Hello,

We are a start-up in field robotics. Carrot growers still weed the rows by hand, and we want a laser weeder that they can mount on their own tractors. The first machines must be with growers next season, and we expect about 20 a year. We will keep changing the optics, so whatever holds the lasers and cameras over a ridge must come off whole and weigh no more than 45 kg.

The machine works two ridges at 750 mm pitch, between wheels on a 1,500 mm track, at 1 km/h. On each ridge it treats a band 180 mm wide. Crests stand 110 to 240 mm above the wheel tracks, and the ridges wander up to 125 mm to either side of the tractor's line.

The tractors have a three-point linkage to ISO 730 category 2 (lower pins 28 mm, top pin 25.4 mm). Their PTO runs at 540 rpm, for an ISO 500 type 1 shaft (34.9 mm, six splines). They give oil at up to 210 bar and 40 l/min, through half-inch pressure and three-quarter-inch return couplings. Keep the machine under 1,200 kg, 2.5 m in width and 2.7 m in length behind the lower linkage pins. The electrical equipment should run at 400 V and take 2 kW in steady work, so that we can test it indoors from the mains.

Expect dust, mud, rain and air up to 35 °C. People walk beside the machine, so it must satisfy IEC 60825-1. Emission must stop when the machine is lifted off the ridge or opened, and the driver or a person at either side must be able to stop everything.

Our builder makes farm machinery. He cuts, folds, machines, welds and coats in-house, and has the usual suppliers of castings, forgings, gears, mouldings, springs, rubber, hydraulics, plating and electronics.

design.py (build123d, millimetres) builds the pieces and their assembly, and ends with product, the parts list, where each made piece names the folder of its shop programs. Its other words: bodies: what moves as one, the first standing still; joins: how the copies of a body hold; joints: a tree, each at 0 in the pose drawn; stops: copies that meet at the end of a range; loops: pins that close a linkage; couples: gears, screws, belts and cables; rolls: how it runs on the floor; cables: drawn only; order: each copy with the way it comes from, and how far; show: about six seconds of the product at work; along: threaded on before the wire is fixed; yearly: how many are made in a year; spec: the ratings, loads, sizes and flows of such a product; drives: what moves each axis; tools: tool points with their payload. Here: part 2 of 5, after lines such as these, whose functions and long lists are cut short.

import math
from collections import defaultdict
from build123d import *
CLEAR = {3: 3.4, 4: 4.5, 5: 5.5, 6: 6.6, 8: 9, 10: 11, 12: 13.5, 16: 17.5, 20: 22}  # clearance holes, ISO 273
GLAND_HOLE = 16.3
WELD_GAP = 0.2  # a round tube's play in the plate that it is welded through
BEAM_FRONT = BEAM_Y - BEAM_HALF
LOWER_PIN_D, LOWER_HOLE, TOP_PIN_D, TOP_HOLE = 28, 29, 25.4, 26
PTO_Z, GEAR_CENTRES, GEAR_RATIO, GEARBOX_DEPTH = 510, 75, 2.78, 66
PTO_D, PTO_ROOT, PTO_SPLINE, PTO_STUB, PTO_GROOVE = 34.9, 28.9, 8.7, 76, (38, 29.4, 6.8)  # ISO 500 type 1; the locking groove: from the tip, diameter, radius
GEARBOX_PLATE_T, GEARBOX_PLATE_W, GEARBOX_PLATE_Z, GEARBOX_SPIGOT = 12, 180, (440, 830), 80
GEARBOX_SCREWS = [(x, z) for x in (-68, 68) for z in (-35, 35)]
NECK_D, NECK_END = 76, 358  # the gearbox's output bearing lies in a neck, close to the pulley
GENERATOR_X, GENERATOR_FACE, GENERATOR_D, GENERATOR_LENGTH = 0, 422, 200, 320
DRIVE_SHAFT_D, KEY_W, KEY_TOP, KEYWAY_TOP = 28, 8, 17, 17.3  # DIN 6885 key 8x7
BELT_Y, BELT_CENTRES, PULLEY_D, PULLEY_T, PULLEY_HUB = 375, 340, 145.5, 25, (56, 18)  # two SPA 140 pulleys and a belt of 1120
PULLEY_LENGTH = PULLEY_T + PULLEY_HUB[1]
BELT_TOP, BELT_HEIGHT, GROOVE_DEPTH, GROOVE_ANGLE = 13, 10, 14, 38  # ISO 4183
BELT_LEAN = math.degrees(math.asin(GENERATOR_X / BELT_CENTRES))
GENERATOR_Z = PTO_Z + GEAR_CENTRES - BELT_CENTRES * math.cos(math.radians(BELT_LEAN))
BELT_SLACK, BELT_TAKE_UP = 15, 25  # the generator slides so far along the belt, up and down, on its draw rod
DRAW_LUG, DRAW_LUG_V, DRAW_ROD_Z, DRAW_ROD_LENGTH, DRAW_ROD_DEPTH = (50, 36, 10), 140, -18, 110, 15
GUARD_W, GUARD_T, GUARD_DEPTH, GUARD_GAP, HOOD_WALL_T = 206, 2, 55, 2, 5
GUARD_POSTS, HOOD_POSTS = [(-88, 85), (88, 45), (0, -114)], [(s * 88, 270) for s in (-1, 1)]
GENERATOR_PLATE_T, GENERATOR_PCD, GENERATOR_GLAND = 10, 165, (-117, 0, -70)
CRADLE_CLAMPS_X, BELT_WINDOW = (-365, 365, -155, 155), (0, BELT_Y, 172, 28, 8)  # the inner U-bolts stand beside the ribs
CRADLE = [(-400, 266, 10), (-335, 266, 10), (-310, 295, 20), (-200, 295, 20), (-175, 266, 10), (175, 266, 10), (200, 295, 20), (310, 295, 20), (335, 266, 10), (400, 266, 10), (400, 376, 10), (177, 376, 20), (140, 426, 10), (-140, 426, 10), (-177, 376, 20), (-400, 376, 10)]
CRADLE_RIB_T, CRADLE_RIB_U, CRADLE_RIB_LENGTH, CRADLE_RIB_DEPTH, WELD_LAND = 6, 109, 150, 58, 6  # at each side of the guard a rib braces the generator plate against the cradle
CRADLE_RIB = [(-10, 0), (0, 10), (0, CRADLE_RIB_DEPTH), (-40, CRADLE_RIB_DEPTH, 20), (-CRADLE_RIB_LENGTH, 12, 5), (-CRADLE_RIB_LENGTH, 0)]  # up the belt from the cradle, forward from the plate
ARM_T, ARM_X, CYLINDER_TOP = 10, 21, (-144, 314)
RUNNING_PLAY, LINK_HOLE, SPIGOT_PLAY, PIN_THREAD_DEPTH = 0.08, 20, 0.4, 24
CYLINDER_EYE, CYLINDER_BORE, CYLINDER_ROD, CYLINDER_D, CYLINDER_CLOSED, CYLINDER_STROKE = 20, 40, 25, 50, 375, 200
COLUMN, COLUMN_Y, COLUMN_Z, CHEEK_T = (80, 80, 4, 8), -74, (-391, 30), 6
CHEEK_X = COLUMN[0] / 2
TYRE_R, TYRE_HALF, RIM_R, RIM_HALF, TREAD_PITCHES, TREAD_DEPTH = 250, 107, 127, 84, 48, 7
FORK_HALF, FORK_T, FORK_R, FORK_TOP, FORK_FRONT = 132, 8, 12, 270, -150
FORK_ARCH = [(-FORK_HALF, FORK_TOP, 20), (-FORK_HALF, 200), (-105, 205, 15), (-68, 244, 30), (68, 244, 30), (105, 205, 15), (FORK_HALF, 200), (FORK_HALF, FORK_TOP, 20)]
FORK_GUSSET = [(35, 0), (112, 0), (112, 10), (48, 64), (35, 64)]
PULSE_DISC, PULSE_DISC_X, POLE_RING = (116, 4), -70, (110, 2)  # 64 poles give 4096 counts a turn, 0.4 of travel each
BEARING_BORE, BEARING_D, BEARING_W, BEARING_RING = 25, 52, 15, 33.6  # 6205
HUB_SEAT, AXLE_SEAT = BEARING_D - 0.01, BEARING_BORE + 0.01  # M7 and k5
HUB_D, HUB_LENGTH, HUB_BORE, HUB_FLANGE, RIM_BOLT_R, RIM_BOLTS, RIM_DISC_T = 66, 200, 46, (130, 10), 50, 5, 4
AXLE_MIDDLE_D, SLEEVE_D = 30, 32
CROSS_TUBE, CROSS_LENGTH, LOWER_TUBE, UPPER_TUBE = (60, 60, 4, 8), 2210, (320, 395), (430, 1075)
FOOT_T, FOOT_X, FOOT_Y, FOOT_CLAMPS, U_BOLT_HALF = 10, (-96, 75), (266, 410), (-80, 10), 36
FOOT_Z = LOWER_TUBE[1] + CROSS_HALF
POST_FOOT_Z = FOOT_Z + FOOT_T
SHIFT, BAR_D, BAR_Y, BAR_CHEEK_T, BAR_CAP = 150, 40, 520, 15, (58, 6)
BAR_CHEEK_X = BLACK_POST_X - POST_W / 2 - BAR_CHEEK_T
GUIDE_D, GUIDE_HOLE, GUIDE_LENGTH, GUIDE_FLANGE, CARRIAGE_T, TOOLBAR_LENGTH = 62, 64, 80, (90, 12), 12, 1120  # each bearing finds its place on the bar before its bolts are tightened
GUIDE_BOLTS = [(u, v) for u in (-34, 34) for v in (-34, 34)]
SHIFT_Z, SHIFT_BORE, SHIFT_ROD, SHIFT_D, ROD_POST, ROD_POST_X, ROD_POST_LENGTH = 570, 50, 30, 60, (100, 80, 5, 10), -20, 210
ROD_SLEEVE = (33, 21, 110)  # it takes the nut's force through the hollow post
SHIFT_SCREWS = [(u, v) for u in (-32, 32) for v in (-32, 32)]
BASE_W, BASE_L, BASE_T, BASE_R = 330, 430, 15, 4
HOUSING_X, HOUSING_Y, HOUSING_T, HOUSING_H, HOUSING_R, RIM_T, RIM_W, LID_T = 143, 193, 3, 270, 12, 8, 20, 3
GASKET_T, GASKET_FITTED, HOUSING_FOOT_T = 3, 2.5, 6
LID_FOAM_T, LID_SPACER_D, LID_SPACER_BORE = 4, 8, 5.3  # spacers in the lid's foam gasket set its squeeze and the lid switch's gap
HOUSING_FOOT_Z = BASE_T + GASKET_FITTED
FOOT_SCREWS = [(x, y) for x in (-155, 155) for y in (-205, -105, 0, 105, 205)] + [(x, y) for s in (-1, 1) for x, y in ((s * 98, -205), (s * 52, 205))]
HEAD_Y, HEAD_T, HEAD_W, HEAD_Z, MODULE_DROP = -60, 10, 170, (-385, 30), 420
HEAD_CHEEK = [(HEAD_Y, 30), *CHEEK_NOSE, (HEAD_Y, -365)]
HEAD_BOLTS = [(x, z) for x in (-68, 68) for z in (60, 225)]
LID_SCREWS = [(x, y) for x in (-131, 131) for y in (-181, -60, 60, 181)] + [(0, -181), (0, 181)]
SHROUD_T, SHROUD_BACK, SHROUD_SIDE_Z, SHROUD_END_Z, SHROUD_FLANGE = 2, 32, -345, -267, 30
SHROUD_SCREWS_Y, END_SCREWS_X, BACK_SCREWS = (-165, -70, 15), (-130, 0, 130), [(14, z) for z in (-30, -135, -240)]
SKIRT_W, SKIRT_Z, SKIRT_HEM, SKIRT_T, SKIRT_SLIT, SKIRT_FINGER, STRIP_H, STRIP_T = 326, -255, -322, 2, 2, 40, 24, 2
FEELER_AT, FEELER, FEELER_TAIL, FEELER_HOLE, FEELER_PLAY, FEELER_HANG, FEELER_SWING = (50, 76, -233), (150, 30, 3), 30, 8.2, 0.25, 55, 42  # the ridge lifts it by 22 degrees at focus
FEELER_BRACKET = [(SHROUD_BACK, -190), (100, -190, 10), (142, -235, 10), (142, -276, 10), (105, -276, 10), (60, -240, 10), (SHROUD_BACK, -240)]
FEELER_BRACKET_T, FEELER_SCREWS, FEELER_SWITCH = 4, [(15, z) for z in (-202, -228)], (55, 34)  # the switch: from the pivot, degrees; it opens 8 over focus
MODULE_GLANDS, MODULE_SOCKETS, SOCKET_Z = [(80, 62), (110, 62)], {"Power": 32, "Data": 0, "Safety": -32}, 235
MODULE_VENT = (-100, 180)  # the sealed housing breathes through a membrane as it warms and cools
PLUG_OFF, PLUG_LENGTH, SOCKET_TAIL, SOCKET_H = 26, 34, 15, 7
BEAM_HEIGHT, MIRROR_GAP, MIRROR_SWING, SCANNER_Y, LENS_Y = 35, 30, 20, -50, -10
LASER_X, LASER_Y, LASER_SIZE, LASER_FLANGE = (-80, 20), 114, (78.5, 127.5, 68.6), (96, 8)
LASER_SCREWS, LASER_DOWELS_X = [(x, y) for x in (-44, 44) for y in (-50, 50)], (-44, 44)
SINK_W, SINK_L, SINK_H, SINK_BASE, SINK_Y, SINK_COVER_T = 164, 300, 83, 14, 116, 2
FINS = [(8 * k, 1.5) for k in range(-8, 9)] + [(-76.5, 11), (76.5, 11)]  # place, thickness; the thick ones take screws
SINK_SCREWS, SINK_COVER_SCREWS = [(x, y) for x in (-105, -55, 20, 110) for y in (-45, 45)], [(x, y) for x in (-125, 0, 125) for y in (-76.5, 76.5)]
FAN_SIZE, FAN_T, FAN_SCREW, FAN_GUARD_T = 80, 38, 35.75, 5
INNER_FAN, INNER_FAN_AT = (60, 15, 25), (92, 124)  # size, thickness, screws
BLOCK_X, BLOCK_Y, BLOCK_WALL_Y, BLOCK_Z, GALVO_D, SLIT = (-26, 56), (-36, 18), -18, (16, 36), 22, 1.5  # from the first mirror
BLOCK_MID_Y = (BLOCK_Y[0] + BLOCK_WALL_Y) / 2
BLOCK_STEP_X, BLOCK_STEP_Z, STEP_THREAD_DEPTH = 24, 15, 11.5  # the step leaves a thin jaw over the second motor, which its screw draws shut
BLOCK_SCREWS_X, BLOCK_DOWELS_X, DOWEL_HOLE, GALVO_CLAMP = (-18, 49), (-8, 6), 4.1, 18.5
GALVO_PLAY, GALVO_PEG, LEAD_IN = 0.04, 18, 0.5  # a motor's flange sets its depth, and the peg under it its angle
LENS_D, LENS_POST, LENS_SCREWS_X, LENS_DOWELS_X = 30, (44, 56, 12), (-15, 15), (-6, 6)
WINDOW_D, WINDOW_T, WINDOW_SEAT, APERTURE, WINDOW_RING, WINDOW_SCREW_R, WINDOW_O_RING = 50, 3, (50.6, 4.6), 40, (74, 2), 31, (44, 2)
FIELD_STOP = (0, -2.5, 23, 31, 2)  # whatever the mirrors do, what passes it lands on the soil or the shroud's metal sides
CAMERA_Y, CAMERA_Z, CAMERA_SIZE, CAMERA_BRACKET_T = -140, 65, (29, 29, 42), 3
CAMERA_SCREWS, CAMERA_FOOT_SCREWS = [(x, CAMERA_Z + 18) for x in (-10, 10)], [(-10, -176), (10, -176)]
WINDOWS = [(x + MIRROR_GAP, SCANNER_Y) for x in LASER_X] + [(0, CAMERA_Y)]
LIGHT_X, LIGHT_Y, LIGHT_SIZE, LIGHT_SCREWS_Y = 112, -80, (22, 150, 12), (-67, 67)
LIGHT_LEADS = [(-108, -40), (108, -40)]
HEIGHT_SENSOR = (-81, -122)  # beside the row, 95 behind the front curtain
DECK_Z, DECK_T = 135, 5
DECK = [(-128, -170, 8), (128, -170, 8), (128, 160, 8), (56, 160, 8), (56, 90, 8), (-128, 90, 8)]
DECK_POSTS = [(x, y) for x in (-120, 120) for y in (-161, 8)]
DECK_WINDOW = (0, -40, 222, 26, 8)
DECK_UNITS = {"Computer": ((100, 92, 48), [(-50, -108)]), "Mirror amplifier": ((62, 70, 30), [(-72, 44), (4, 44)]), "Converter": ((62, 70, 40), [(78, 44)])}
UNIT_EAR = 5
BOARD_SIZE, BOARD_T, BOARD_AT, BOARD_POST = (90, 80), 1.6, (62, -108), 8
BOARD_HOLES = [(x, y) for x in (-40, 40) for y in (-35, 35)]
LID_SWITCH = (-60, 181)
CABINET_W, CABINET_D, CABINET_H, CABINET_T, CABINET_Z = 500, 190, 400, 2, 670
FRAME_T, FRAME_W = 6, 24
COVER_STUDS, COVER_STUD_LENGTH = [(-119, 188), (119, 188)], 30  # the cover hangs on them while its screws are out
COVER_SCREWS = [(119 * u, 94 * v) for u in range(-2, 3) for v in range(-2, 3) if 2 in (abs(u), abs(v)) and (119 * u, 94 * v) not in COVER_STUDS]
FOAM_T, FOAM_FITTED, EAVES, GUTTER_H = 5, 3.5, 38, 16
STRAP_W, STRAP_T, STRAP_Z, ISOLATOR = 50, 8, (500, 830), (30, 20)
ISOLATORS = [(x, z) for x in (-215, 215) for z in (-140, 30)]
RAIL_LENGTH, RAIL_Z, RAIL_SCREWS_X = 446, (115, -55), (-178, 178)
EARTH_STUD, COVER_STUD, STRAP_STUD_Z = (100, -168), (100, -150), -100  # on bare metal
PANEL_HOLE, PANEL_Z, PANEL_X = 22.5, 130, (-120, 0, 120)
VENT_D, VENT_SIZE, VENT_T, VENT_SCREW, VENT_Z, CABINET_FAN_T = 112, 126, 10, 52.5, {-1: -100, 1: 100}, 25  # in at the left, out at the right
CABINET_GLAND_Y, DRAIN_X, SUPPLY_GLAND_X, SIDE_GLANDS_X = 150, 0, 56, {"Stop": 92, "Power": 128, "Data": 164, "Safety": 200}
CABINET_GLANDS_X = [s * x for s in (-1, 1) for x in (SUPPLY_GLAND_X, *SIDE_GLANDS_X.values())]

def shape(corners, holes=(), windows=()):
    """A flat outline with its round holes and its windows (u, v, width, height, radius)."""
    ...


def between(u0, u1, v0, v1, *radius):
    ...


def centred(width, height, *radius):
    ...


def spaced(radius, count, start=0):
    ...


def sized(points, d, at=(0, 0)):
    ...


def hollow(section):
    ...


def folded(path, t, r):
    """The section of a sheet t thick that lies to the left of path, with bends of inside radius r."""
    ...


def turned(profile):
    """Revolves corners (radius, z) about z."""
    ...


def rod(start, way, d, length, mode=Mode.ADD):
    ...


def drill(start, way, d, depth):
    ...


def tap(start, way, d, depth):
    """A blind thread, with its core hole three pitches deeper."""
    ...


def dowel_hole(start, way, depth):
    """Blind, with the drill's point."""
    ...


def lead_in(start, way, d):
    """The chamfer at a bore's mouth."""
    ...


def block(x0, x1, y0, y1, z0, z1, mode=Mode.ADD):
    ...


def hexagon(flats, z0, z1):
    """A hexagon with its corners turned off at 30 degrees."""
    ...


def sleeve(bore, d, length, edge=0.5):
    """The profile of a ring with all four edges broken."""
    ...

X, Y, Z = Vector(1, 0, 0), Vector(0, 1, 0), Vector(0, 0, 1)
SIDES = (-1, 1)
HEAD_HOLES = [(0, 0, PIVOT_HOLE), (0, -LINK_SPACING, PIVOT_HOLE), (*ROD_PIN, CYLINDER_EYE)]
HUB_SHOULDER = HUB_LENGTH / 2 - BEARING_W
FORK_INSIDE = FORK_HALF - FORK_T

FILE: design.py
def make_fork_arch():
    with BuildPart() as part:
        extrude(shape(FORK_ARCH), FORK_T)
    return part.part


def make_fork_gusset():
    with BuildPart() as part:
        extrude(shape(FORK_GUSSET, [(62, 20, 14)]), FORK_T)
    return part.part


def make_hub():
    r, seat, bore, end = HUB_D / 2, HUB_SEAT / 2, HUB_BORE / 2, HUB_LENGTH / 2
    half = [(r, end - 1), (r - 1, end), (seat + 0.7, end), (seat, end - 0.7), (seat, HUB_SHOULDER), (bore, HUB_SHOULDER)]
    with BuildPart() as part:
        turned(half + [(a, -z) for a, z in half[::-1]])
    return part.part


def make_hub_flange():
    with BuildPart() as part:
        Cylinder(HUB_FLANGE[0] / 2, HUB_FLANGE[1], align=(Align.CENTER, Align.CENTER, Align.MIN))
        Hole((HUB_D + WELD_GAP) / 2)
        with PolarLocations(RIM_BOLT_R, RIM_BOLTS):
            Hole(5)
    return part.part


def make_pulse_disc():
    with BuildPart() as part:
        Cylinder(PULSE_DISC[0] / 2, PULSE_DISC[1], align=(Align.CENTER, Align.CENTER, Align.MIN))
        Hole((HUB_D + WELD_GAP) / 2)
    return part.part


def make_axle():
    r, seat = AXLE_MIDDLE_D / 2, AXLE_SEAT / 2
    half = [(r, HUB_SHOULDER), (seat, HUB_SHOULDER), (seat, FORK_INSIDE - 1.5), (seat - 1, FORK_INSIDE - 0.5), (0, FORK_INSIDE - 0.5)]
    with BuildPart() as part:
        turned(half + [(a, -z) for a, z in half[::-1]])
        for s in SIDES:
            tap((0, 0, s * (FORK_INSIDE - 0.5)), -s * Z, 12, PIN_THREAD_DEPTH)
    return part.part


def make_axle_sleeve():
    with BuildPart() as part:
        turned(sleeve(BEARING_BORE + 0.2, SLEEVE_D, FORK_INSIDE - HUB_LENGTH / 2))
    return part.part


# ---------------------------------------------------------------- Generator drive; plate, guard and hood lie along the belt, from the generator's axis

GENERATOR_SCREWS = spaced(GENERATOR_PCD / 2, 4, 45)
GUARD_RIM, HOOD_RIM = FOOT_Z - GUARD_GAP, POST_FOOT_Z + GUARD_GAP / 2  # the guard hangs under the cradle, and the hood stands over it


def along_belt(u, z):
    """How far up the belt the height z lies, at u beside its middle."""
    lean = math.radians(BELT_LEAN)
    return (z - GENERATOR_Z - u * math.sin(lean)) / math.cos(lean)


def guard_outline(centre, z):
    """Round about centre, and cut off level at the height z."""
    half = GUARD_W / 2
    far = centre + math.copysign(half, centre)
    corners = [(-half, along_belt(-half, z)), (-half, far, half - 3), (half, far, half - 3), (half, along_belt(half, z))]
    return corners if centre < 0 else corners[::-1]


def guard_band(centre, z):
    half, way = GUARD_W / 2, math.copysign(1, centre)
    with BuildPart() as part:
        with BuildSketch():
            with Locations((0, centre)):
                Circle(half)
                Circle(half - GUARD_T, mode=Mode.SUBTRACT)
            add(shape(between(-half, half, *sorted((centre, centre - way * half)))), mode=Mode.SUBTRACT)
            for s in SIDES:
                add(shape(between(*sorted((s * half, s * (half - GUARD_T))), *sorted((centre, along_belt(s * half, z))))))
        extrude(amount=GUARD_DEPTH - GUARD_GAP)
    return part.part


def rib_top(s):
    """How far up the belt the rib on side s meets the cradle, with its higher edge."""
    return along_belt(max(s * CRADLE_RIB_U, s * (CRADLE_RIB_U + CRADLE_RIB_T)), FOOT_Z)


def rib_seat(s):
    """The generator plate's edge on side s, from the cradle down: it widens to carry the rib and its weld."""
    half, foot = CRADLE_RIB_U + CRADLE_RIB_T + WELD_LAND, rib_top(s) - CRADLE_RIB_LENGTH - WELD_LAND
    return [(s * half, along_belt(s * half, FOOT_Z)), (s * half, foot, 5), (s * GUARD_W / 2, foot - 12, 5)]


def make_cradle():
    with BuildPart() as part:
        extrude(shape(CRADLE, [(x, LOWER_TUBE[0] + k * U_BOLT_HALF, CLEAR[10]) for x in CRADLE_CLAMPS_X for k in SIDES], [BELT_WINDOW]), FOOT_T)
    return part.part


def make_cradle_rib():
    with BuildPart() as part:
        extrude(shape(CRADLE_RIB), CRADLE_RIB_T)
    return part.part


def make_generator_plate():
    outline = [*rib_seat(-1), *guard_outline(-BELT_TAKE_UP, FOOT_Z)[1:-1], *rib_seat(1)[::-1]]
    with BuildPart() as part:
        extrude(shape(outline, sized(GUARD_POSTS, 6)), GENERATOR_PLATE_T)
        with BuildSketch():
            for u, v, d in [(0, 0, DRIVE_SHAFT_D + 16), *sized(GENERATOR_SCREWS, CLEAR[10])]:
                with Locations((u, v + (BELT_SLACK - BELT_TAKE_UP) / 2)):
                    SlotCenterToCenter(BELT_SLACK + BELT_TAKE_UP, d, rotation=90)
        extrude(amount=GENERATOR_PLATE_T, mode=Mode.SUBTRACT)
    return part.part


def make_draw_lug():
    """The rod comes into its slot from behind."""
    (width, depth, t), r = DRAW_LUG, CLEAR[12] / 2
    slot = [(-r, -depth), (-r, DRAW_ROD_Z + r, r - 0.5), (r, DRAW_ROD_Z + r, r - 0.5), (r, -depth)]
    with BuildPart() as part:
        extrude(shape([(-width / 2, 0), (-width / 2, -depth, 5), *slot, (width / 2, -depth, 5), (width / 2, 0)]), t)
    return part.part


def make_guard_band():
    return guard_band(-BELT_TAKE_UP, GUARD_RIM)


def make_guard_front():
    with BuildPart() as part:
        extrude(shape(guard_outline(-BELT_TAKE_UP, GUARD_RIM), sized(GUARD_POSTS, CLEAR[6])), GUARD_T)
    return part.part


def make_hood_wall():
    with BuildPart() as part:
        extrude(shape(guard_outline(BELT_CENTRES, POST_FOOT_Z), sized(HOOD_POSTS, 6) + [(0, BELT_CENTRES, NECK_D + 6)]), HOOD_WALL_T)
    return part.part


def make_hood_band():
    return guard_band(BELT_CENTRES, HOOD_RIM)


def make_hood_back():
    with BuildPart() as part:
        extrude(shape(guard_outline(BELT_CENTRES, HOOD_RIM), sized(HOOD_POSTS, CLEAR[6])), GUARD_T)
    return part.part


# ---------------------------------------------------------------- Laser module

EDGE_SCREWS = [(Vector(x, -BASE_L / 2, BASE_T / 2), -Y) for x in END_SCREWS_X] + [(Vector(s * BASE_W / 2, y, BASE_T / 2), s * X) for s in SIDES for y in SHROUD_SCREWS_Y]
BLOCK_SCREWS = [(x + u, SCANNER_Y + BLOCK_MID_Y) for x in LASER_X for u in BLOCK_SCREWS_X]
LENS_SCREWS = [(x + u, LENS_Y) for x in LASER_X for u in LENS_SCREWS_X]
DOWELS = [(x + u, y) for x in LASER_X for across, y in ((BLOCK_DOWELS_X, SCANNER_Y + BLOCK_MID_Y), (LENS_DOWELS_X, LENS_Y), (LASER_DOWELS_X, LASER_Y)) for u in across]
LASER_FEET = [(x + u, LASER_Y + v) for x in LASER_X for u, v in LASER_SCREWS]
SINK_FEET = [(x, SINK_Y + y) for x, y in SINK_SCREWS]
WINDOW_SCREWS = spaced(WINDOW_SCREW_R, 3, 90)
RING_SCREWS = [(x + u, y + v) for x, y in WINDOWS for u, v in WINDOW_SCREWS]
LIGHT_SCREWS = [(s * LIGHT_X, LIGHT_Y + v) for s in SIDES for v in LIGHT_SCREWS_Y]
COUNTERBORE = (8, 7.5)
BASE_THREADS = [  # blind, so that they don't open the housing: start, way, thread, depth
    *[((x, y, 0), Z, 3, 7.5) for x, y in RING_SCREWS],
    *[((x, y, 0), Z, 5, 9.5) for x, y in LIGHT_SCREWS],
    *[((x, y, BASE_T), -Z, 4, 9.5) for x, y in LASER_FEET],
    *[((x, y, BASE_T), -Z, 5, 9.5) for x, y in DECK_POSTS + CAMERA_FOOT_SCREWS + FOOT_SCREWS],
    *[(point, -way, 5, 11) for point, way in EDGE_SCREWS],
]
FAN_SCREWS = [(s * FAN_SIZE / 2 + s * u * FAN_SCREW, v * FAN_SCREW - SINK_H / 2) for s in SIDES for u, v in ((1, 1), (1, -1), (-1, 1))]
SINK_THREADS = [
    *[((x, y, 0), -Z, 4, 9.6) for x, y in SINK_SCREWS],
    *[((x, y, -SINK_H), Z, 3, 7) for x, y in SINK_COVER_SCREWS],
    *[((SINK_L / 2, y, z), -X, 4, 9) for y, z in FAN_SCREWS],
]
INNER_FAN_SCREWS = [(INNER_FAN_AT[0] + s * INNER_FAN[2], INNER_FAN_AT[1] + s * INNER_FAN[2]) for s in SIDES]
DECK_SCREWS = {name: [(x, y + s * (size[1] / 2 + UNIT_EAR)) for x, y in places for s in SIDES] for name, (size, places) in DECK_UNITS.items()}
BASE_OUTLINE = centred(BASE_W, BASE_L, BASE_R)
HOUSING_OUTLINE = centred(2 * HOUSING_X, 2 * HOUSING_Y, HOUSING_R + HOUSING_T)
RIM_WINDOW = (0, 0, 2 * (HOUSING_X - RIM_W), 2 * (HOUSING_Y - RIM_W), 8)
FOOT_WINDOW = (0, 0, 2 * (HOUSING_X - HOUSING_T), 2 * (HOUSING_Y - HOUSING_T), HOUSING_R)
REAR_WALL_HOLES = sized([*MODULE_GLANDS, MODULE_VENT] + [(x, SOCKET_Z) for x in MODULE_SOCKETS.values()], GLAND_HOLE)
GALVO_PEGS = [((GALVO_PEG, 0, BLOCK_Z[1]), -Z), ((MIRROR_GAP - GALVO_PEG, BLOCK_Y[0], 0), Y)]


def by_feeler(u, v, turn=0):
    """The place (y, z) of a point of the feeler, when that is lifted by turn degrees."""
    point = Vector(u, v).rotate(Axis.Z, turn - FEELER_HANG)
    return (FEELER_AT[1] + point.X, FEELER_AT[2] + point.Y)


FEELER_STOPS = [by_feeler(u, FEELER[1] / 2 + 3.5, turn) for u, turn in ((-22, 0), (35, FEELER_SWING))]  # the heads of two M4 screws
GROUND_SWITCH = by_feeler(FEELER_SWITCH[0], 0, FEELER_SWITCH[1])


def make_head_cheek():
    with BuildPart() as part:
        extrude(shape(HEAD_CHEEK, HEAD_HOLES), CHEEK_T)
    return part.part


def make_head_plate():
    with BuildPart() as part:
        extrude(shape(between(-HEAD_W / 2, HEAD_W / 2, *HEAD_Z, 10), sized(HEAD_BOLTS, CLEAR[8], (0, -MODULE_DROP))), HEAD_T)
    return part.part


def housing_half(s):
    """The front (-1) or rear (1) half of the housing's wall."""
    foot = HOUSING_FOOT_Z + HOUSING_FOOT_T
    with BuildPart() as part:
        section = folded([(s * HOUSING_X, 0), (s * HOUSING_X, s * HOUSING_Y), (-s * HOUSING_X, s * HOUSING_Y), (-s * HOUSING_X, 0)], HOUSING_T, HOUSING_R)
        extrude(Plane.XY.offset(foot) * section, HOUSING_H - foot)
        for x, z, d in sized(HEAD_BOLTS, CLEAR[8]) if s < 0 else REAR_WALL_HOLES:
            drill((x, s * HOUSING_Y, z), -s * Y, d, HOUSING_T)
    return part.part


def make_housing_front():
    return housing_half(-1)


def make_housing_rear():
    return housing_half(1)


def make_housing_rim():
    with BuildPart() as part:
        extrude(shape(HOUSING_OUTLINE, sized(LID_SCREWS, 5) + [(*LID_SWITCH, 8)], [RIM_WINDOW]), RIM_T)
    return part.part


def make_housing_foot():
    with BuildPart() as part:
        extrude(shape(BASE_OUTLINE, sized(FOOT_SCREWS, CLEAR[5]), [FOOT_WINDOW]), HOUSING_FOOT_T)
    return part.part


def make_base_gasket():
    with BuildPart() as part:
        extrude(shape(BASE_OUTLINE, sized(FOOT_SCREWS, CLEAR[5]), [FOOT_WINDOW]), GASKET_T)
    return part.part


def make_lid_gasket():
    with BuildPart() as part:
        extrude(shape(HOUSING_OUTLINE, sized(LID_SCREWS, LID_SPACER_D) + [(*LID_SWITCH, 9)], [RIM_WINDOW]), LID_FOAM_T)
    return part.part


def make_lid():
    with BuildPart() as part:
        extrude(shape(HOUSING_OUTLINE, sized(LID_SCREWS, CLEAR[5])), LID_T)
    return part.part


def make_baseplate():
    with BuildPart() as part:
        through = sized(WINDOWS, APERTURE) + sized(BLOCK_SCREWS + LENS_SCREWS + SINK_FEET + LIGHT_LEADS, CLEAR[4]) + sized(DOWELS, 4)
        extrude(shape(BASE_OUTLINE, through + [(*HEIGHT_SENSOR, 18)]), BASE_T)
        for x, y in WINDOWS:
            drill((x, y, 0), Z, *WINDOW_SEAT)
        for x, y in BLOCK_SCREWS + LENS_SCREWS:
            drill((x, y, 0), Z, *COUNTERBORE)
        for x, y in SINK_FEET:
            drill((x, y, BASE_T), -Z, *COUNTERBORE)
        for thread in BASE_THREADS:
            tap(*thread)
    return part.part


def make_scanner_block():
    (x0, x1), (y0, y1), (z0, z1) = BLOCK_X, BLOCK_Y, BLOCK_Z
    mid_z = (z0 + z1) / 2
    with BuildPart() as part:
        section = shape([(y0, -BEAM_HEIGHT), (BLOCK_WALL_Y, -BEAM_HEIGHT), (BLOCK_WALL_Y, z0), (y1, z0), (y1, z1), (y0, z1)])
        extrude(Plane.YZ.offset(x0) * section, x1 - x0)
        block(BLOCK_STEP_X, x1, y0, y1, BLOCK_STEP_Z, z1, Mode.SUBTRACT)
        drill((0, 0, z0), Z, GALVO_D, z1 - z0)
        drill((MIRROR_GAP, y0, 0), Y, GALVO_D, BLOCK_WALL_Y - y0)
        lead_in((0, 0, z1), -Z, GALVO_D)
        lead_in((MIRROR_GAP, y0, 0), Y, GALVO_D)
        block(x0, 0, -SLIT / 2, SLIT / 2, z0, z1, Mode.SUBTRACT)
        block(MIRROR_GAP, x1, y0, BLOCK_WALL_Y, -SLIT / 2, SLIT / 2, Mode.SUBTRACT)
        drill((-GALVO_CLAMP, y1, mid_z), -Y, CLEAR[4], y1)
        tap((-GALVO_CLAMP, 0, mid_z), -Y, 4, 9)
        drill((MIRROR_GAP + GALVO_CLAMP, BLOCK_MID_Y, BLOCK_STEP_Z), -Z, CLEAR[4], BLOCK_STEP_Z)
        tap((MIRROR_GAP + GALVO_CLAMP, BLOCK_MID_Y, 0), -Z, 4, STEP_THREAD_DEPTH)
        for x in BLOCK_SCREWS_X:
            tap((x, BLOCK_MID_Y, -BEAM_HEIGHT), Z, 4, 10)
        for x in BLOCK_DOWELS_X:
            dowel_hole((x, BLOCK_MID_Y, -BEAM_HEIGHT), Z, 8)
        for start, way in GALVO_PEGS:
            dowel_hole(start, way, 5)
    return part.part


def make_lens_post():
    width, height, t = LENS_POST
    with BuildPart() as part:
        extrude(shape(between(-width / 2, width / 2, 0, height, 2), [(0, BEAM_HEIGHT, LENS_D)]), t)
        drill((0, height, t / 2), -Y, 4, height - BEAM_HEIGHT)
        for x in LENS_SCREWS_X:
            tap((x, 0, t / 2), Y, 4, 10)
        for x in LENS_DOWELS_X:
            dowel_hole((x, 0, t / 2), Y, 8)
        lead_in((0, BEAM_HEIGHT, 0), Z, LENS_D)
    return part.part


def make_window_ring():
    with BuildPart() as part:
        Cylinder(WINDOW_RING[0] / 2, WINDOW_RING[1], align=(Align.CENTER, Align.CENTER, Align.MIN))
        Hole(WINDOW_O_RING[0] / 2)
        with Locations(*WINDOW_SCREWS):
            Hole(CLEAR[3] / 2)
    return part.part

def make_field_stop():
    with BuildPart() as part:
        Cylinder(WINDOW_RING[0] / 2, WINDOW_RING[1], align=(Align.CENTER, Align.CENTER, Align.MIN))
        with Locations(*WINDOW_SCREWS):
            Hole(CLEAR[3] / 2)
        with BuildSketch(), Locations(FIELD_STOP[:2]):
            RectangleRounded(*FIELD_STOP[2:])
        extrude(amount=WINDOW_RING[1], mode=Mode.SUBTRACT)
    return part.part


def make_camera_bracket():
    t, back = CAMERA_BRACKET_T, CAMERA_Y - CAMERA_SIZE[1] / 2
    with BuildPart() as part:
        extrude(Plane.YZ * folded([(-184, BASE_T), (back, BASE_T), (back, CAMERA_Z + 38)], t, t), 18, both=True)
        for x, z in CAMERA_SCREWS:
            drill((x, back, z), -Y, CLEAR[3], t)
        for x, y in CAMERA_FOOT_SCREWS:
            drill((x, y, BASE_T), Z, CLEAR[5], t)
    return part.part


def make_heat_sink():
    """The air passes along x."""
    with BuildPart() as part:
        block(-SINK_L / 2, SINK_L / 2, -SINK_W / 2, SINK_W / 2, -SINK_BASE, 0)
        for y, t in FINS:
            block(-SINK_L / 2, SINK_L / 2, y - t / 2, y + t / 2, -SINK_H, 0)
        for thread in SINK_THREADS:
            tap(*thread)
    return part.part


def make_sink_cover():
    with BuildPart() as part:
        extrude(shape(centred(SINK_L, SINK_W + 2, 3), sized(SINK_COVER_SCREWS, CLEAR[3])), SINK_COVER_T)
    return part.part


def make_deck():
    with BuildPart() as part:
        tapped = sized(sum(DECK_SCREWS.values(), INNER_FAN_SCREWS), 3) + sized(BOARD_HOLES, 3, BOARD_AT)
        extrude(shape(DECK, sized(DECK_POSTS, CLEAR[5]) + tapped + [(*INNER_FAN_AT, INNER_FAN[0] - 4)], [DECK_WINDOW]), DECK_T)
    return part.part


def make_shroud():
    t, x, front = SHROUD_T, BASE_W / 2 + SHROUD_T, -BASE_L / 2 - SHROUD_T
    side = [(front, BASE_T), (front, SHROUD_END_Z), (front + 8, SHROUD_END_Z), (front + 8, SHROUD_SIDE_Z, 20), (SHROUD_BACK, SHROUD_SIDE_Z, 10), (SHROUD_BACK, BASE_T)]
    with BuildPart() as part:
        extrude(Plane.XY.offset(BASE_T) * folded([(-x, SHROUD_BACK), (-x, front), (x, front), (x, SHROUD_BACK)], t, BASE_R), SHROUD_SIDE_Z - BASE_T)
        extrude(Plane.YZ * shape(side, sized(BACK_SCREWS, CLEAR[5])), x, both=True, mode=Mode.INTERSECT)
        for point, way in EDGE_SCREWS:
            drill(point, way, CLEAR[5], t)
        for u in END_SCREWS_X:
            drill((u, front, SKIRT_Z), Y, CLEAR[5], t)
    return part.part


def make_shroud_back():
    t, x, tip = SHROUD_T, BASE_W / 2, SHROUD_BACK - SHROUD_FLANGE
    with BuildPart() as part:
        extrude(folded([(x, tip), (x, SHROUD_BACK), (-x, SHROUD_BACK), (-x, tip)], t, t), SHROUD_END_Z)
        for y, z in BACK_SCREWS:
            drill((-x, y, z), X, CLEAR[5], BASE_W)
        for u, z in FEELER_SCREWS + [(u, SKIRT_Z) for u in END_SCREWS_X]:
            drill((u, SHROUD_BACK, z), -Y, CLEAR[5], t)
    return part.part


def make_skirt():
    """Slit into fingers that a seedling pushes aside; two hang back to back, so that each covers the other's slits."""
    hem, root = SKIRT_HEM - SKIRT_Z, SHROUD_END_Z - SKIRT_Z - 3
    with BuildPart() as part:
        extrude(shape(between(-SKIRT_W / 2, SKIRT_W / 2, hem, STRIP_H / 2, 3), [(x, 0, CLEAR[5]) for x in END_SCREWS_X]), SKIRT_T)
        for k in range(-4, 4):
            x = (k + 0.25) * SKIRT_FINGER
            block(x - SKIRT_SLIT / 2, x + SKIRT_SLIT / 2, hem, root, 0, SKIRT_T, Mode.SUBTRACT)
    return part.part


def make_skirt_strip():
    with BuildPart() as part:
        extrude(shape(centred(SKIRT_W, STRIP_H, 3), [(x, 0, CLEAR[5]) for x in END_SCREWS_X]), STRIP_T)
    return part.part


def make_feeler():
    """An angle that trails along x from its pivot, with its flange on the ridge."""
    length, width, t = FEELER
    with BuildPart() as part:
        extrude(Plane.YZ.offset(-FEELER_TAIL) * folded([(-width / 2, width), (-width / 2, 0), (width / 2, 0)], t, t), FEELER_TAIL + length)
        drill((0, 0, 0), Z, FEELER_HOLE, t)
    return part.part


def make_feeler_bracket():
    x, t = FEELER_AT[0], FEELER_BRACKET_T
    with BuildPart() as part:
        extrude(folded([(0, SHROUD_BACK), (x, SHROUD_BACK), (x, 150)], t, t), SHROUD_SIDE_Z)
        holes = [(*FEELER_AT[1:], CLEAR[6]), (*GROUND_SWITCH, 12), *sized(FEELER_STOPS, CLEAR[4])]
        extrude(Plane.YZ * shape(FEELER_BRACKET, holes), x, mode=Mode.INTERSECT)
        for u, z in FEELER_SCREWS:
            drill((u, SHROUD_BACK, z), Y, CLEAR[5], t)
    return part.part


def make_module_board():
    with BuildPart() as part:
        extrude(shape(centred(*BOARD_SIZE), sized(BOARD_HOLES, 3.2)), BOARD_T)
    return part.part


# ---------------------------------------------------------------- Power cabinet

CABINET_FACE, COVER_FACE = centred(CABINET_W, CABINET_H), centred(CABINET_W, CABINET_H - 2, 3)
CABINET_WINDOW = (0, 0, CABINET_W - 2 * FRAME_W, CABINET_H - 2 * FRAME_W, 8)
COVER_HOLES = COVER_SCREWS + COVER_STUDS
VENT_SCREWS = [(u * VENT_SCREW, v * VENT_SCREW) for u in SIDES for v in SIDES]
RAIL_SCREWS = [(x, z) for x in RAIL_SCREWS_X for z in RAIL_Z]


def cabinet_plan(depth):
    return [(-CABINET_W / 2, 0, 2 * CABINET_T), (CABINET_W / 2, 0, 2 * CABINET_T), (CABINET_W / 2, depth), (-CABINET_W / 2, depth)]


def make_cabinet_strap():
    with BuildPart() as part:
        extrude(shape(between(-STRAP_W / 2, STRAP_W / 2, *STRAP_Z, 8), [(0, CABINET_Z + z, CLEAR[8]) for x, z in ISOLATORS if x > 0] + [(0, CABINET_Z + STRAP_STUD_Z, CLEAR[6])]), STRAP_T)
    return part.part


def make_cabinet_wall():
    half = CABINET_W / 2
    with BuildPart() as part:
        extrude(folded([(-half, CABINET_D), (-half, 0), (half, 0), (half, CABINET_D)], CABINET_T, CABINET_T), CABINET_H / 2, both=True)
        for x, z, d in sized(ISOLATORS, CLEAR[8]) + sized(RAIL_SCREWS, CLEAR[5]) + [(*EARTH_STUD, CLEAR[6])]:
            drill((x, 0, z), Y, d, CABINET_T)
        for s, level in VENT_Z.items():
            for y, z, d in sized([(0, 0)], VENT_D, (CABINET_D / 2, level)) + sized(VENT_SCREWS, CLEAR[4], (CABINET_D / 2, level)):
                drill((s * half, y, z), -s * X, d, CABINET_T)
    return part.part


def make_cabinet_roof():
    """It overhangs the cover, and its gutter leads the rain off at the sides."""
    edge = CABINET_D + EAVES
    with BuildPart() as part:
        extrude(Plane.YZ * folded([(0, 0), (edge, 0), (edge, GUTTER_H)], CABINET_T, CABINET_T), CABINET_W / 2, both=True)
        extrude(shape(cabinet_plan(edge)), GUTTER_H, mode=Mode.INTERSECT)
    return part.part


def make_cabinet_floor():
    with BuildPart() as part:
        extrude(shape(cabinet_plan(CABINET_D + FRAME_T), [(x, CABINET_GLAND_Y, GLAND_HOLE) for x in (DRAIN_X, *CABINET_GLANDS_X)]), CABINET_T)
    return part.part


def make_cabinet_frame():
    with BuildPart() as part:
        extrude(shape(CABINET_FACE, sized(COVER_HOLES, 5), [CABINET_WINDOW]), FRAME_T)
    return part.part


def make_cover_gasket():
    with BuildPart() as part:
        extrude(shape(COVER_FACE, sized(COVER_HOLES, CLEAR[5]), [CABINET_WINDOW]), FOAM_T)
    return part.part


def make_cabinet_cover():
    with BuildPart() as part:
        extrude(shape(COVER_FACE, sized(COVER_HOLES, CLEAR[5]) + [(x, PANEL_Z, PANEL_HOLE) for x in PANEL_X] + [(*COVER_STUD, CLEAR[6])]), CABINET_T)
    return part.part


# ---------------------------------------------------------------- Standard parts

FLATS = {4: 7, 5: 8, 6: 10, 8: 13, 10: 16, 12: 18, 16: 24, 18: 24, 20: 30}
NUT_H = {4: 3.2, 5: 4.7, 6: 5.2, 8: 6.8, 10: 8.4, 12: 10.8, 16: 14.8, 20: 18}
HEX_HEAD_H = {6: 4, 8: 5.3, 16: 10}
FLANGE_HEAD = {10: (21.8, 15, 10), 12: (26, 16, 12), 16: (34.5, 21, 15)}  # DIN 6921: flange, flats, height
WASHER_BORE, WASHER_D, WASHER_T = 8.4, 16, 1.6  # ISO 7089 M8, under the heads and nuts that bear on aluminium
SOCKET = {3: 2.5, 4: 3, 5: 4, 6: 5}
U_BOLT_LEG, U_BOLT_THREAD = 86, 35


def shank(d, length):
    edge = min(0.6, 0.12 * d)
    return [(d / 2, 0), (d / 2, edge - length), (d / 2 - edge, -length), (0, -length)]


def key_socket(flats, top, depth):
    extrude(Plane.XY.offset(top) * shape(spaced(flats / math.sqrt(3), 6)), -depth, mode=Mode.SUBTRACT)


def make_hex_bolt(d, length):
    with BuildPart() as part:
        turned([(0, 0), *shank(d, length)])
        add(hexagon(FLATS[d], 0, HEX_HEAD_H[d]))
    return part.part


def make_flange_bolt(d, length):
    flange, flats, height = FLANGE_HEAD[d]
    with BuildPart() as part:
        turned([(0, height * 0.35), (flats / 2 - 0.5, height * 0.35), (flange / 2, height * 0.15), (flange / 2, 0), *shank(d, length)])
        add(hexagon(flats, 0.5, height))
    return part.part


def make_cap_screw(d, length):
    r = (1.5 * d + 1) / 2
    with BuildPart() as part:
        turned([(0, d), (0.9 * r, d), (r, 0.9 * d), (r, 0), *shank(d, length)])
        key_socket(SOCKET[d], d, 0.55 * d)
    return part.part


def make_button_screw(length):
    with BuildPart() as part:
        turned([(0, 2.75), (2.2, 2.75), (4.3, 1.3, 3), (4.75, 0.4), (4.75, 0), *shank(5, length)])
        key_socket(3, 2.75, 1.6)
    return part.part


def make_set_screw(d, length):
    with BuildPart() as part:
        turned([(0, 0), *shank(d, length)])
        key_socket(d / 2, 0, 0.58 * d)
    return part.part


def make_threaded_rod(d, length):
    with BuildPart() as part:
        turned([(0, 0), *shank(d, length)])
    return part.part


def make_nut(d, height=None, locking=False):
    height = height or NUT_H[d]
    with BuildPart() as part:
        add(hexagon(FLATS[d], 0, height))
        if locking:
            turned([(0, height), (0.47 * FLATS[d], height), (0.4 * FLATS[d], height + max(1.5, 0.3 * d)), (0, height + max(1.5, 0.3 * d))])
        drill((0, 0, 0), Z, d, 2 * d)
    return part.part


def make_washer():
    with BuildPart() as part:
        turned(between(WASHER_BORE / 2, WASHER_D / 2, 0, WASHER_T))
    return part.part


def make_lid_spacer():
    with BuildPart() as part:
        turned(between(LID_SPACER_BORE / 2, LID_SPACER_D / 2, 0, GASKET_FITTED))
    return part.part


def make_hex_spacer(d, length, stud):
    """Male below, female above."""
    with BuildPart() as part:
        add(hexagon(FLATS.get(d, 5.5), 0, length))
        turned([(0, 0), *shank(d, stud)])
        drill((0, 0, length), -Z, d, 2 * d)
    return part.part


def make_dowel():
    with BuildPart() as part:
        turned([(0, 0), (1.6, 0), (2, 0.4), (2, 11.6), (1.6, 12), (0, 12)])
    return part.part


def make_grease_nipple():
    with BuildPart() as part:
        turned([(0, 10.5), (1.5, 10.5), (3.25, 8.5), (3.25, 7.5), (2.2, 6), (2.2, 3), (3, 3), *shank(6, 5.5)[1:]])
        add(hexagon(7, 0, 3.2))
    return part.part


def make_gland():
    with BuildPart() as part:
        turned([(4.5, -8), (8, -8), (8, 0), (7.6, 0), (7.6, 5.5), (10.6, 5.5), (10.6, 19), (10, 20.2), (7.6, 25), (4.5, 25)])
        extrude(shape(spaced(19 / math.sqrt(3), 6)), 3.5)
        drill((0, 0, 0), Z, 9, 4)
    return part.part


def make_drain_plug():
    with BuildPart() as part:
        turned([(2, -8), (8, -8), (8, 0), (9, 0), (9, 10), (7, 12), (2, 12)])
        extrude(shape(spaced(19 / math.sqrt(3), 6), [(0, 0, 4)]), 3.5)
    return part.part


def make_vent_plug():
    """Its membrane lies under the cap, and the air leaves at the sides."""
    with BuildPart() as part:
        turned([(4, -10), (8, -10), (8, 0), (9, 0), (9, 9), (8, 10), (0, 10), (0, 8), (4, 8)])
        extrude(shape(spaced(19 / math.sqrt(3), 6), [(0, 0, 8)]), 3.5)
        drill((-9, 0, 6), X, 2, 18)
    return part.part


def make_shoulder_screw():
    """ISO 7379; its shoulder bears on z = 0."""
    length = FEELER[2] + 2 * FEELER_PLAY
    with BuildPart() as part:
        turned([(0, length + 5.5), (6, length + 5.5), (6.5, length + 5), (6.5, length), (4, length), (4, 0), *shank(6, 13)])
        key_socket(4, length + 5.5, 3.3)
    return part.part


def make_clip(bore, t, reach, band, bolt):
    """Its foot lies on z = 0, with the bolt's hole at the origin; what it holds runs along y."""
    ring = (-reach, -band / 2, bore / 2 + t)
    with BuildPart() as part:
        rod(ring, Y, bore + 2 * t, band)
        block(-reach, bolt + 2, -band / 2, band / 2, 0, t)
        drill(ring, Y, bore, band)
        drill((0, 0, 0), Z, CLEAR[bolt], t)
    return part.part


def make_weld_stud(size, flange, length):
    """ISO 13918 PT. Its flange is welded on, and lies under z = 0."""
    (d, t), r = flange, size / 2
    with BuildPart() as part:
        turned([(0, -t), (d / 2, -t), (d / 2, 0), (r, 0), (r, length - 0.5), (r - 0.5, length), (0, length)])
    return part.part


def make_panel_socket():
    """IEC 61076-2, M12; each of the three has a keying of its own."""
    with BuildPart() as part:
        turned([(0, -SOCKET_TAIL), (6, -SOCKET_TAIL), (6, -10), (8, -10), (8, 0), (6, 0), (6, 16), (4.2, 16), (4.2, 8), (0, 8)])
        extrude(shape(spaced(19 / math.sqrt(3), 6)), 4)
    return part.part


def make_angled_plug():
    """Its cable leaves along x."""
    with BuildPart() as part:
        turned([(6, 6), (8, 6), (8, 18), (7, 18), (7, PLUG_OFF + 7, 4), (0, PLUG_OFF + 7), (0, 16), (6, 16)])
        rod((0, 0, PLUG_OFF), X, 12, PLUG_LENGTH)
    return part.part


def make_u_bolt():
    """Its bow lies against z = 0 from below."""
    with BuildPart() as part:
        with BuildLine(Plane.YZ) as path:
            FilletPolyline((-U_BOLT_HALF, U_BOLT_LEG), (-U_BOLT_HALF, -5), (U_BOLT_HALF, -5), (U_BOLT_HALF, U_BOLT_LEG), radius=12)
        with BuildSketch(Plane((0, -U_BOLT_HALF, U_BOLT_LEG))):
            Circle(5)
        sweep(path=path.line)
    return part.part


def make_linch_ring(d, wire, bore):
    # Its spring holds it down over the pin's end with play
    with BuildPart() as part:
        with Locations((0, 0, -d / 2 - wire / 2 - 0.2)):
            Torus((bore + wire) / 2, wire / 2)
    return part.part


def make_linch_pin(d, wire, bore):
    r, ring_top = bore / 2, -d / 2 - 0.2
    with BuildPart() as part:
        rod((-r - 8, 0, 0), X, d, 2 * r + 10)
        block(LOWER_PIN_D - r + 0.1, r + 8, -d / 2 - 2, d / 2 + 2, ring_top - wire - 1, d / 2 + 2)
        rod((0, 0, ring_top), -Z, bore + 2 * wire, wire, Mode.SUBTRACT)
    return part.part


def make_tube_cap(section, lip):
    # It grips by thin ribs that are 1 oversize
    width, height, wall, radius = section
    with BuildPart() as part:
        extrude(shape(centred(width, height, radius)), lip)
        extrude(hollow((width - 2 * wall, height - 2 * wall, 2, radius - wall)), -14)
    return part.part


def make_bearing_inner():
    with BuildPart() as part:
        turned(between(BEARING_BORE / 2, BEARING_RING / 2, 0, BEARING_W))
    return part.part


def make_bearing_outer():
    r = BEARING_D / 2
    with BuildPart() as part:
        turned([(BEARING_RING / 2 + 0.1, 0.3), (r - 4, 0.3), (r - 4, 0), (r, 0), (r, BEARING_W), (r - 4, BEARING_W), (r - 4, BEARING_W - 0.3), (BEARING_RING / 2 + 0.1, BEARING_W - 0.3)])
    return part.part


def make_guide_bearing():
    """Its flange lies on z = 0."""
    size, t = GUIDE_FLANGE
    with BuildPart() as part:
        extrude(shape(centred(size, size, 10), sized(GUIDE_BOLTS, 10)), t)
        turned([(0, 0), (GUIDE_D / 2, 0), (GUIDE_D / 2, t + 1 - GUIDE_LENGTH), (GUIDE_D / 2 - 1, t - GUIDE_LENGTH), (0, t - GUIDE_LENGTH)])
        drill((0, 0, t), -Z, BAR_D + 0.1, GUIDE_LENGTH)
    return part.part


def make_pole_ring():
    with BuildPart() as part:
        turned(between(HUB_D / 2 + 0.3, POLE_RING[0] / 2, 0, POLE_RING[1]))
    return part.part


# ---------------------------------------------------------------- Bought units

TREAD_ROWS = [(-87, 25), (-58, 25), (-28, 25), (0, 22), (28, 25), (58, 25), (87, 25)]  # place and width of each row of blocks
CROWN_R, MIRROR_T, COIL_PEG = 300, 1.5, Vector(0, 13, 0)
BARREL_TOP, PISTON_TOP, PISTON_LENGTH, BARREL_PORT = -72, -84, 30, (-44, -112)
SHIFT_SHOULDER = BAR_CHEEK_X + ROD_POST_X - ROD_SLEEVE[2] / 2
SHIFT_STUD = ROD_SLEEVE[2] + 28


def make_tyre():
    crown = TYRE_R - TREAD_DEPTH
    block_half = math.pi * TYRE_R / TREAD_PITCHES - 3.5
    with BuildPart() as part:
        half = [(crown, 13), (crown - 3, 43), (crown - 9, 73), (crown - 22, 101), (182, TYRE_HALF + 3, 70), (RIM_R + 16, RIM_HALF), (RIM_R, RIM_HALF)]
        turned(half + [(r, -z, *radius) for r, z, *radius in half[::-1]])
        with Locations(*[(0, 0, s * (RIM_HALF + 7)) for s in SIDES]):
            Torus(RIM_R + 28, 3)
        blocks = []
        for row, (place, width) in enumerate(TREAD_ROWS):
            w, h, step = width / 2, block_half, 3 * math.copysign(1, place)
            zigzag = shape([(-h - step, -w), (h - step, -w), (h - step, -3), (h + step, 3), (h + step, w), (-h + step, w), (-h + step, 3), (-h - step, -3)])
            lean = math.asin(place / CROWN_R) * (1.5 if abs(place) > 80 else 1)
            top = TYRE_R - CROWN_R * (1 - math.cos(math.asin(place / CROWN_R))) - (2 if abs(place) > 80 else 0)
            face = Plane((top, 0, place), x_dir=Y, z_dir=(math.cos(lean), 0, math.sin(lean))) * zigzag
            one = extrude(face, -TREAD_DEPTH - 4, mode=Mode.PRIVATE)
            blocks += [Rot(0, 0, 360 * (k + (row + 1) % 2 / 2) / TREAD_PITCHES) * one for k in range(TREAD_PITCHES)]
        add(blocks)
    return part.part


def make_rim():
    t, disc = 3, HUB_FLANGE[1]
    outside = [(RIM_R + 16, RIM_HALF + 7), (RIM_R + 14, RIM_HALF, 4), (RIM_R, RIM_HALF), (RIM_R, 58, 4), (108, 40, 6)]
    inside = [(108 - t, 41, 8), (RIM_R - t, 59, 4), (RIM_R - t, RIM_HALF + t, 3), (RIM_R + 11.5, RIM_HALF + t, 2), (RIM_R + 13, RIM_HALF + 8)]
    other = lambda corners: [(r, -z, *rest) for r, z, *rest in corners[::-1]]
    with BuildPart() as part:
        turned(outside + other(outside) + other(inside) + inside)
        turned([(HUB_D / 2 + 0.5, disc), (70, disc, 8), (88, disc + 14, 10), (106, disc + 4), (106, disc + 8), (88, disc + 19, 12), (69, disc + RIM_DISC_T, 6), (HUB_D / 2 + 0.5, disc + RIM_DISC_T)])
        with Locations((0, 0, disc + RIM_DISC_T)), PolarLocations(RIM_BOLT_R, RIM_BOLTS):
            Hole(CLEAR[10] / 2, RIM_DISC_T)
        rod((111, 0, 47), (-0.6, 0, 0.8), 9, 32)
    return part.part


def make_lift_barrel():
    """It hangs from its eye along -z; the block at its side holds the check valves and the sensor's plug."""
    end = PISTON_TOP - PISTON_LENGTH - CYLINDER_STROKE
    with BuildPart() as part:
        turned([(0, -30), (20, -30), (20, BARREL_TOP + 5), (CYLINDER_D / 2, BARREL_TOP), (CYLINDER_D / 2, end - 18), (CYLINDER_D / 2 - 2, end - 20), (CYLINDER_ROD / 2, end - 20), (CYLINDER_ROD / 2, end), (CYLINDER_BORE / 2, end), (CYLINDER_BORE / 2, PISTON_TOP), (0, PISTON_TOP)])
        rod((0.5 - ARM_X, 0, 0), X, 40, 2 * ARM_X - 1)
        block(-15, 15, -14, 14, -45, 0)
        block(BARREL_PORT[0] - 14, -21, -14, 14, BARREL_PORT[1] - 22, BARREL_PORT[1] + 22)
        drill((-ARM_X, 0, 0), X, CYLINDER_EYE, 2 * ARM_X)
    return part.part


def make_lift_rod():
    top = CYLINDER_CLOSED + PISTON_TOP
    with BuildPart() as part:
        rod((0, 0, 0), Z, CYLINDER_ROD - 0.1, top)
        rod((0, 0, top), -Z, CYLINDER_BORE - 0.1, PISTON_LENGTH)
        rod((0.5 - CHEEK_X, 0, 0), X, 34, 2 * CHEEK_X - 1)
        drill((-CHEEK_X, 0, 0), X, CYLINDER_EYE, 2 * CHEEK_X)
    return part.part


def make_shift_barrel():
    bottom, head = 40, 90 + 2 * SHIFT
    with BuildPart() as part:
        extrude(shape(centred(92, 92, 12), sized(SHIFT_SCREWS, 12)), 18)
        rod((0, 0, 0), Z, SHIFT_D, head + 30)
        block(-45, -20, -15, 15, head - 10, head + 25)
        drill((0, 0, bottom), Z, SHIFT_BORE, head - bottom)
        drill((0, 0, head), Z, SHIFT_ROD, 30)
    return part.part


def make_shift_rod():
    with BuildPart() as part:
        rod((0, 0, 40 + SHIFT), Z, SHIFT_BORE - 0.1, 50)
        rod((0, 0, SHIFT_SHOULDER), -Z, SHIFT_ROD - 0.1, SHIFT_SHOULDER - 50 - SHIFT)
        rod((0, 0, SHIFT_SHOULDER), Z, 20, SHIFT_STUD)
    return part.part


def keyed_shaft(start, end):
    """A drive shaft along z, with its key under the pulley that sits at its end."""
    rod((0, 0, start), (0, 0, end - start), DRIVE_SHAFT_D, abs(end - start))
    block(0, KEY_TOP, -KEY_W / 2, KEY_W / 2, *sorted((end, end + math.copysign(PULLEY_LENGTH, start - end))))


GEAR_R = GEAR_CENTRES * GEAR_RATIO / (1 + GEAR_RATIO)
PULLEY_FRONT = BELT_Y - PULLEY_T / 2
GEARBOX_FACE = BEAM_FRONT - GEARBOX_PLATE_T
DRAW_ROD_SEAT = Vector(0, GENERATOR_D / 2, DRAW_ROD_Z)


def make_gearbox_case():
    """z points forward from its mounting face, y up from the PTO's axis."""
    with BuildPart() as part:
        with BuildSketch():
            Circle(92)
            with Locations((0, GEAR_CENTRES)):
                Circle(52)
            fillet(vertices().filter_by(lambda v: v.Y > 30 and abs(v.X) < 51.9), 30)
        extrude(amount=GEARBOX_DEPTH)
        fillet(part.edges().group_by(Axis.Z)[-1], 12)
        turned([(0, GEARBOX_DEPTH), (62, GEARBOX_DEPTH), (56, GEARBOX_DEPTH + 5), (0, GEARBOX_DEPTH + 5)])
        rod((0, GEAR_CENTRES, 0), -Z, GEARBOX_SPIGOT, GEARBOX_PLATE_T + 15)
        rod((0, GEAR_CENTRES, 0), -Z, NECK_D, NECK_END - GEARBOX_FACE)
        for x, y in spaced(72, 6):
            drill((x, y, GEARBOX_DEPTH), -Z, 11, 3)
        add(Pos(30, -46, 0) * hexagon(17, GEARBOX_DEPTH, GEARBOX_DEPTH + 11))
        drill((0, 0, 18), Z, 2 * GEAR_R + 6, 30)
        drill((0, GEAR_CENTRES, 18), Z, 2 * (GEAR_CENTRES - GEAR_R) + 6, 30)
        drill((0, 0, 6), Z, 35.1, GEARBOX_DEPTH)
        drill((0, GEAR_CENTRES, 58), -Z, DRIVE_SHAFT_D + 0.1, 58 + NECK_END - GEARBOX_FACE)
        for x, y in GEARBOX_SCREWS:
            drill((x, y, 0), Z, 12, 22)
    return part.part


def make_pto_shaft():
    face = GEARBOX_DEPTH + 5
    with BuildPart() as part:
        rod((0, 0, 6.2), Z, 35, face - 6.2)
        rod((0, 0, 18.1), Z, 2 * GEAR_R - 0.4, 29.8)
        with BuildSketch(Plane.XY.offset(face)):
            with PolarLocations(0, 3, angular_range=180):
                Rectangle(2 * PTO_D, PTO_SPLINE)
            Circle(PTO_D / 2, mode=Mode.INTERSECT)
            Circle(PTO_ROOT / 2)
        extrude(amount=PTO_STUB)
        tip, r = face + PTO_STUB, PTO_D / 2
        revolve(Plane.XZ * shape([(r - 3.5, tip), (r + 0.5, tip - 7), (r + 0.5, tip)]), Axis.Z, mode=Mode.SUBTRACT)
        with Locations((0, 0, tip - PTO_GROOVE[0])):
            Torus(PTO_GROOVE[1] / 2 + PTO_GROOVE[2], PTO_GROOVE[2], mode=Mode.SUBTRACT)
    return part.part


def make_gearbox_output():
    with BuildPart() as part:
        keyed_shaft(57.8, GEARBOX_FACE - PULLEY_FRONT - PULLEY_LENGTH)
        rod((0, 0, 18.1), Z, 2 * (GEAR_CENTRES - GEAR_R) - 0.4, 29.8)
    return part.part


def make_generator_case():
    """z points forward from its flange."""
    r = GENERATOR_D / 2
    with BuildPart() as part:
        turned([(0, 0), (r, 0), (r, -36), (r - 12, -36), (r - 12, 80 - GENERATOR_LENGTH), (r, 80 - GENERATOR_LENGTH), (r, -GENERATOR_LENGTH, 25), (0, -GENERATOR_LENGTH)])
        with Locations((0, 0, 25 - GENERATOR_LENGTH / 2)), PolarLocations(r - 8, 24):
            Box(14, 5, GENERATOR_LENGTH - 110)
        block(-r - 32, 15 - r, -45, 45, -200, GENERATOR_GLAND[2])
        drill(GENERATOR_GLAND, -Z, 16, 12)
        drill(DRAW_ROD_SEAT, -Y, 12, DRAW_ROD_DEPTH + 3)
        drill((0, 0, 0), -Z, DRIVE_SHAFT_D + 0.1, 286)
        drill((0, 0, -50), -Z, 101, 190)
        for x, y in GENERATOR_SCREWS:
            drill((x, y, 0), -Z, 10, 20)
    return part.part


def make_generator_rotor():
    with BuildPart() as part:
        keyed_shaft(-280, GENERATOR_FACE - PULLEY_FRONT)
        rod((0, 0, -50.1), -Z, 100, 189.8)
    return part.part


def wedge(depth):
    """The corners of the belt's or the groove's section, down from the pulley's rim."""
    r, root = PULLEY_D / 2, BELT_TOP / 2 - depth * math.tan(math.radians(GROOVE_ANGLE / 2))
    return [(r, -BELT_TOP / 2), (r - depth, -root), (r - depth, root), (r, BELT_TOP / 2)]


def make_pulley():
    r, half, bore, hub = PULLEY_D / 2, PULLEY_T / 2, DRIVE_SHAFT_D / 2, PULLEY_HUB[0] / 2
    end = PULLEY_LENGTH - half
    with BuildPart() as part:
        turned([(bore + 0.7, -half), (r, -half), *wedge(GROOVE_DEPTH), (r, half), (hub, half), (hub, end), (bore + 0.7, end), (bore, end - 0.7), (bore, 0.7 - half)])
        block(0, KEYWAY_TOP, -KEY_W / 2, KEY_W / 2, -half, end, Mode.SUBTRACT)
        drill((0, 0, PULLEY_LENGTH / 2), X, 6, hub)
    return part.part


def make_belt():
    with BuildPart() as part:
        with BuildSketch(mode=Mode.PRIVATE) as track:
            with Locations((0, BELT_CENTRES / 2)):
                SlotCenterToCenter(BELT_CENTRES, PULLEY_D, rotation=90)
        sweep(Plane.XZ * shape(wedge(BELT_HEIGHT)), track.sketch.wire())
    return part.part
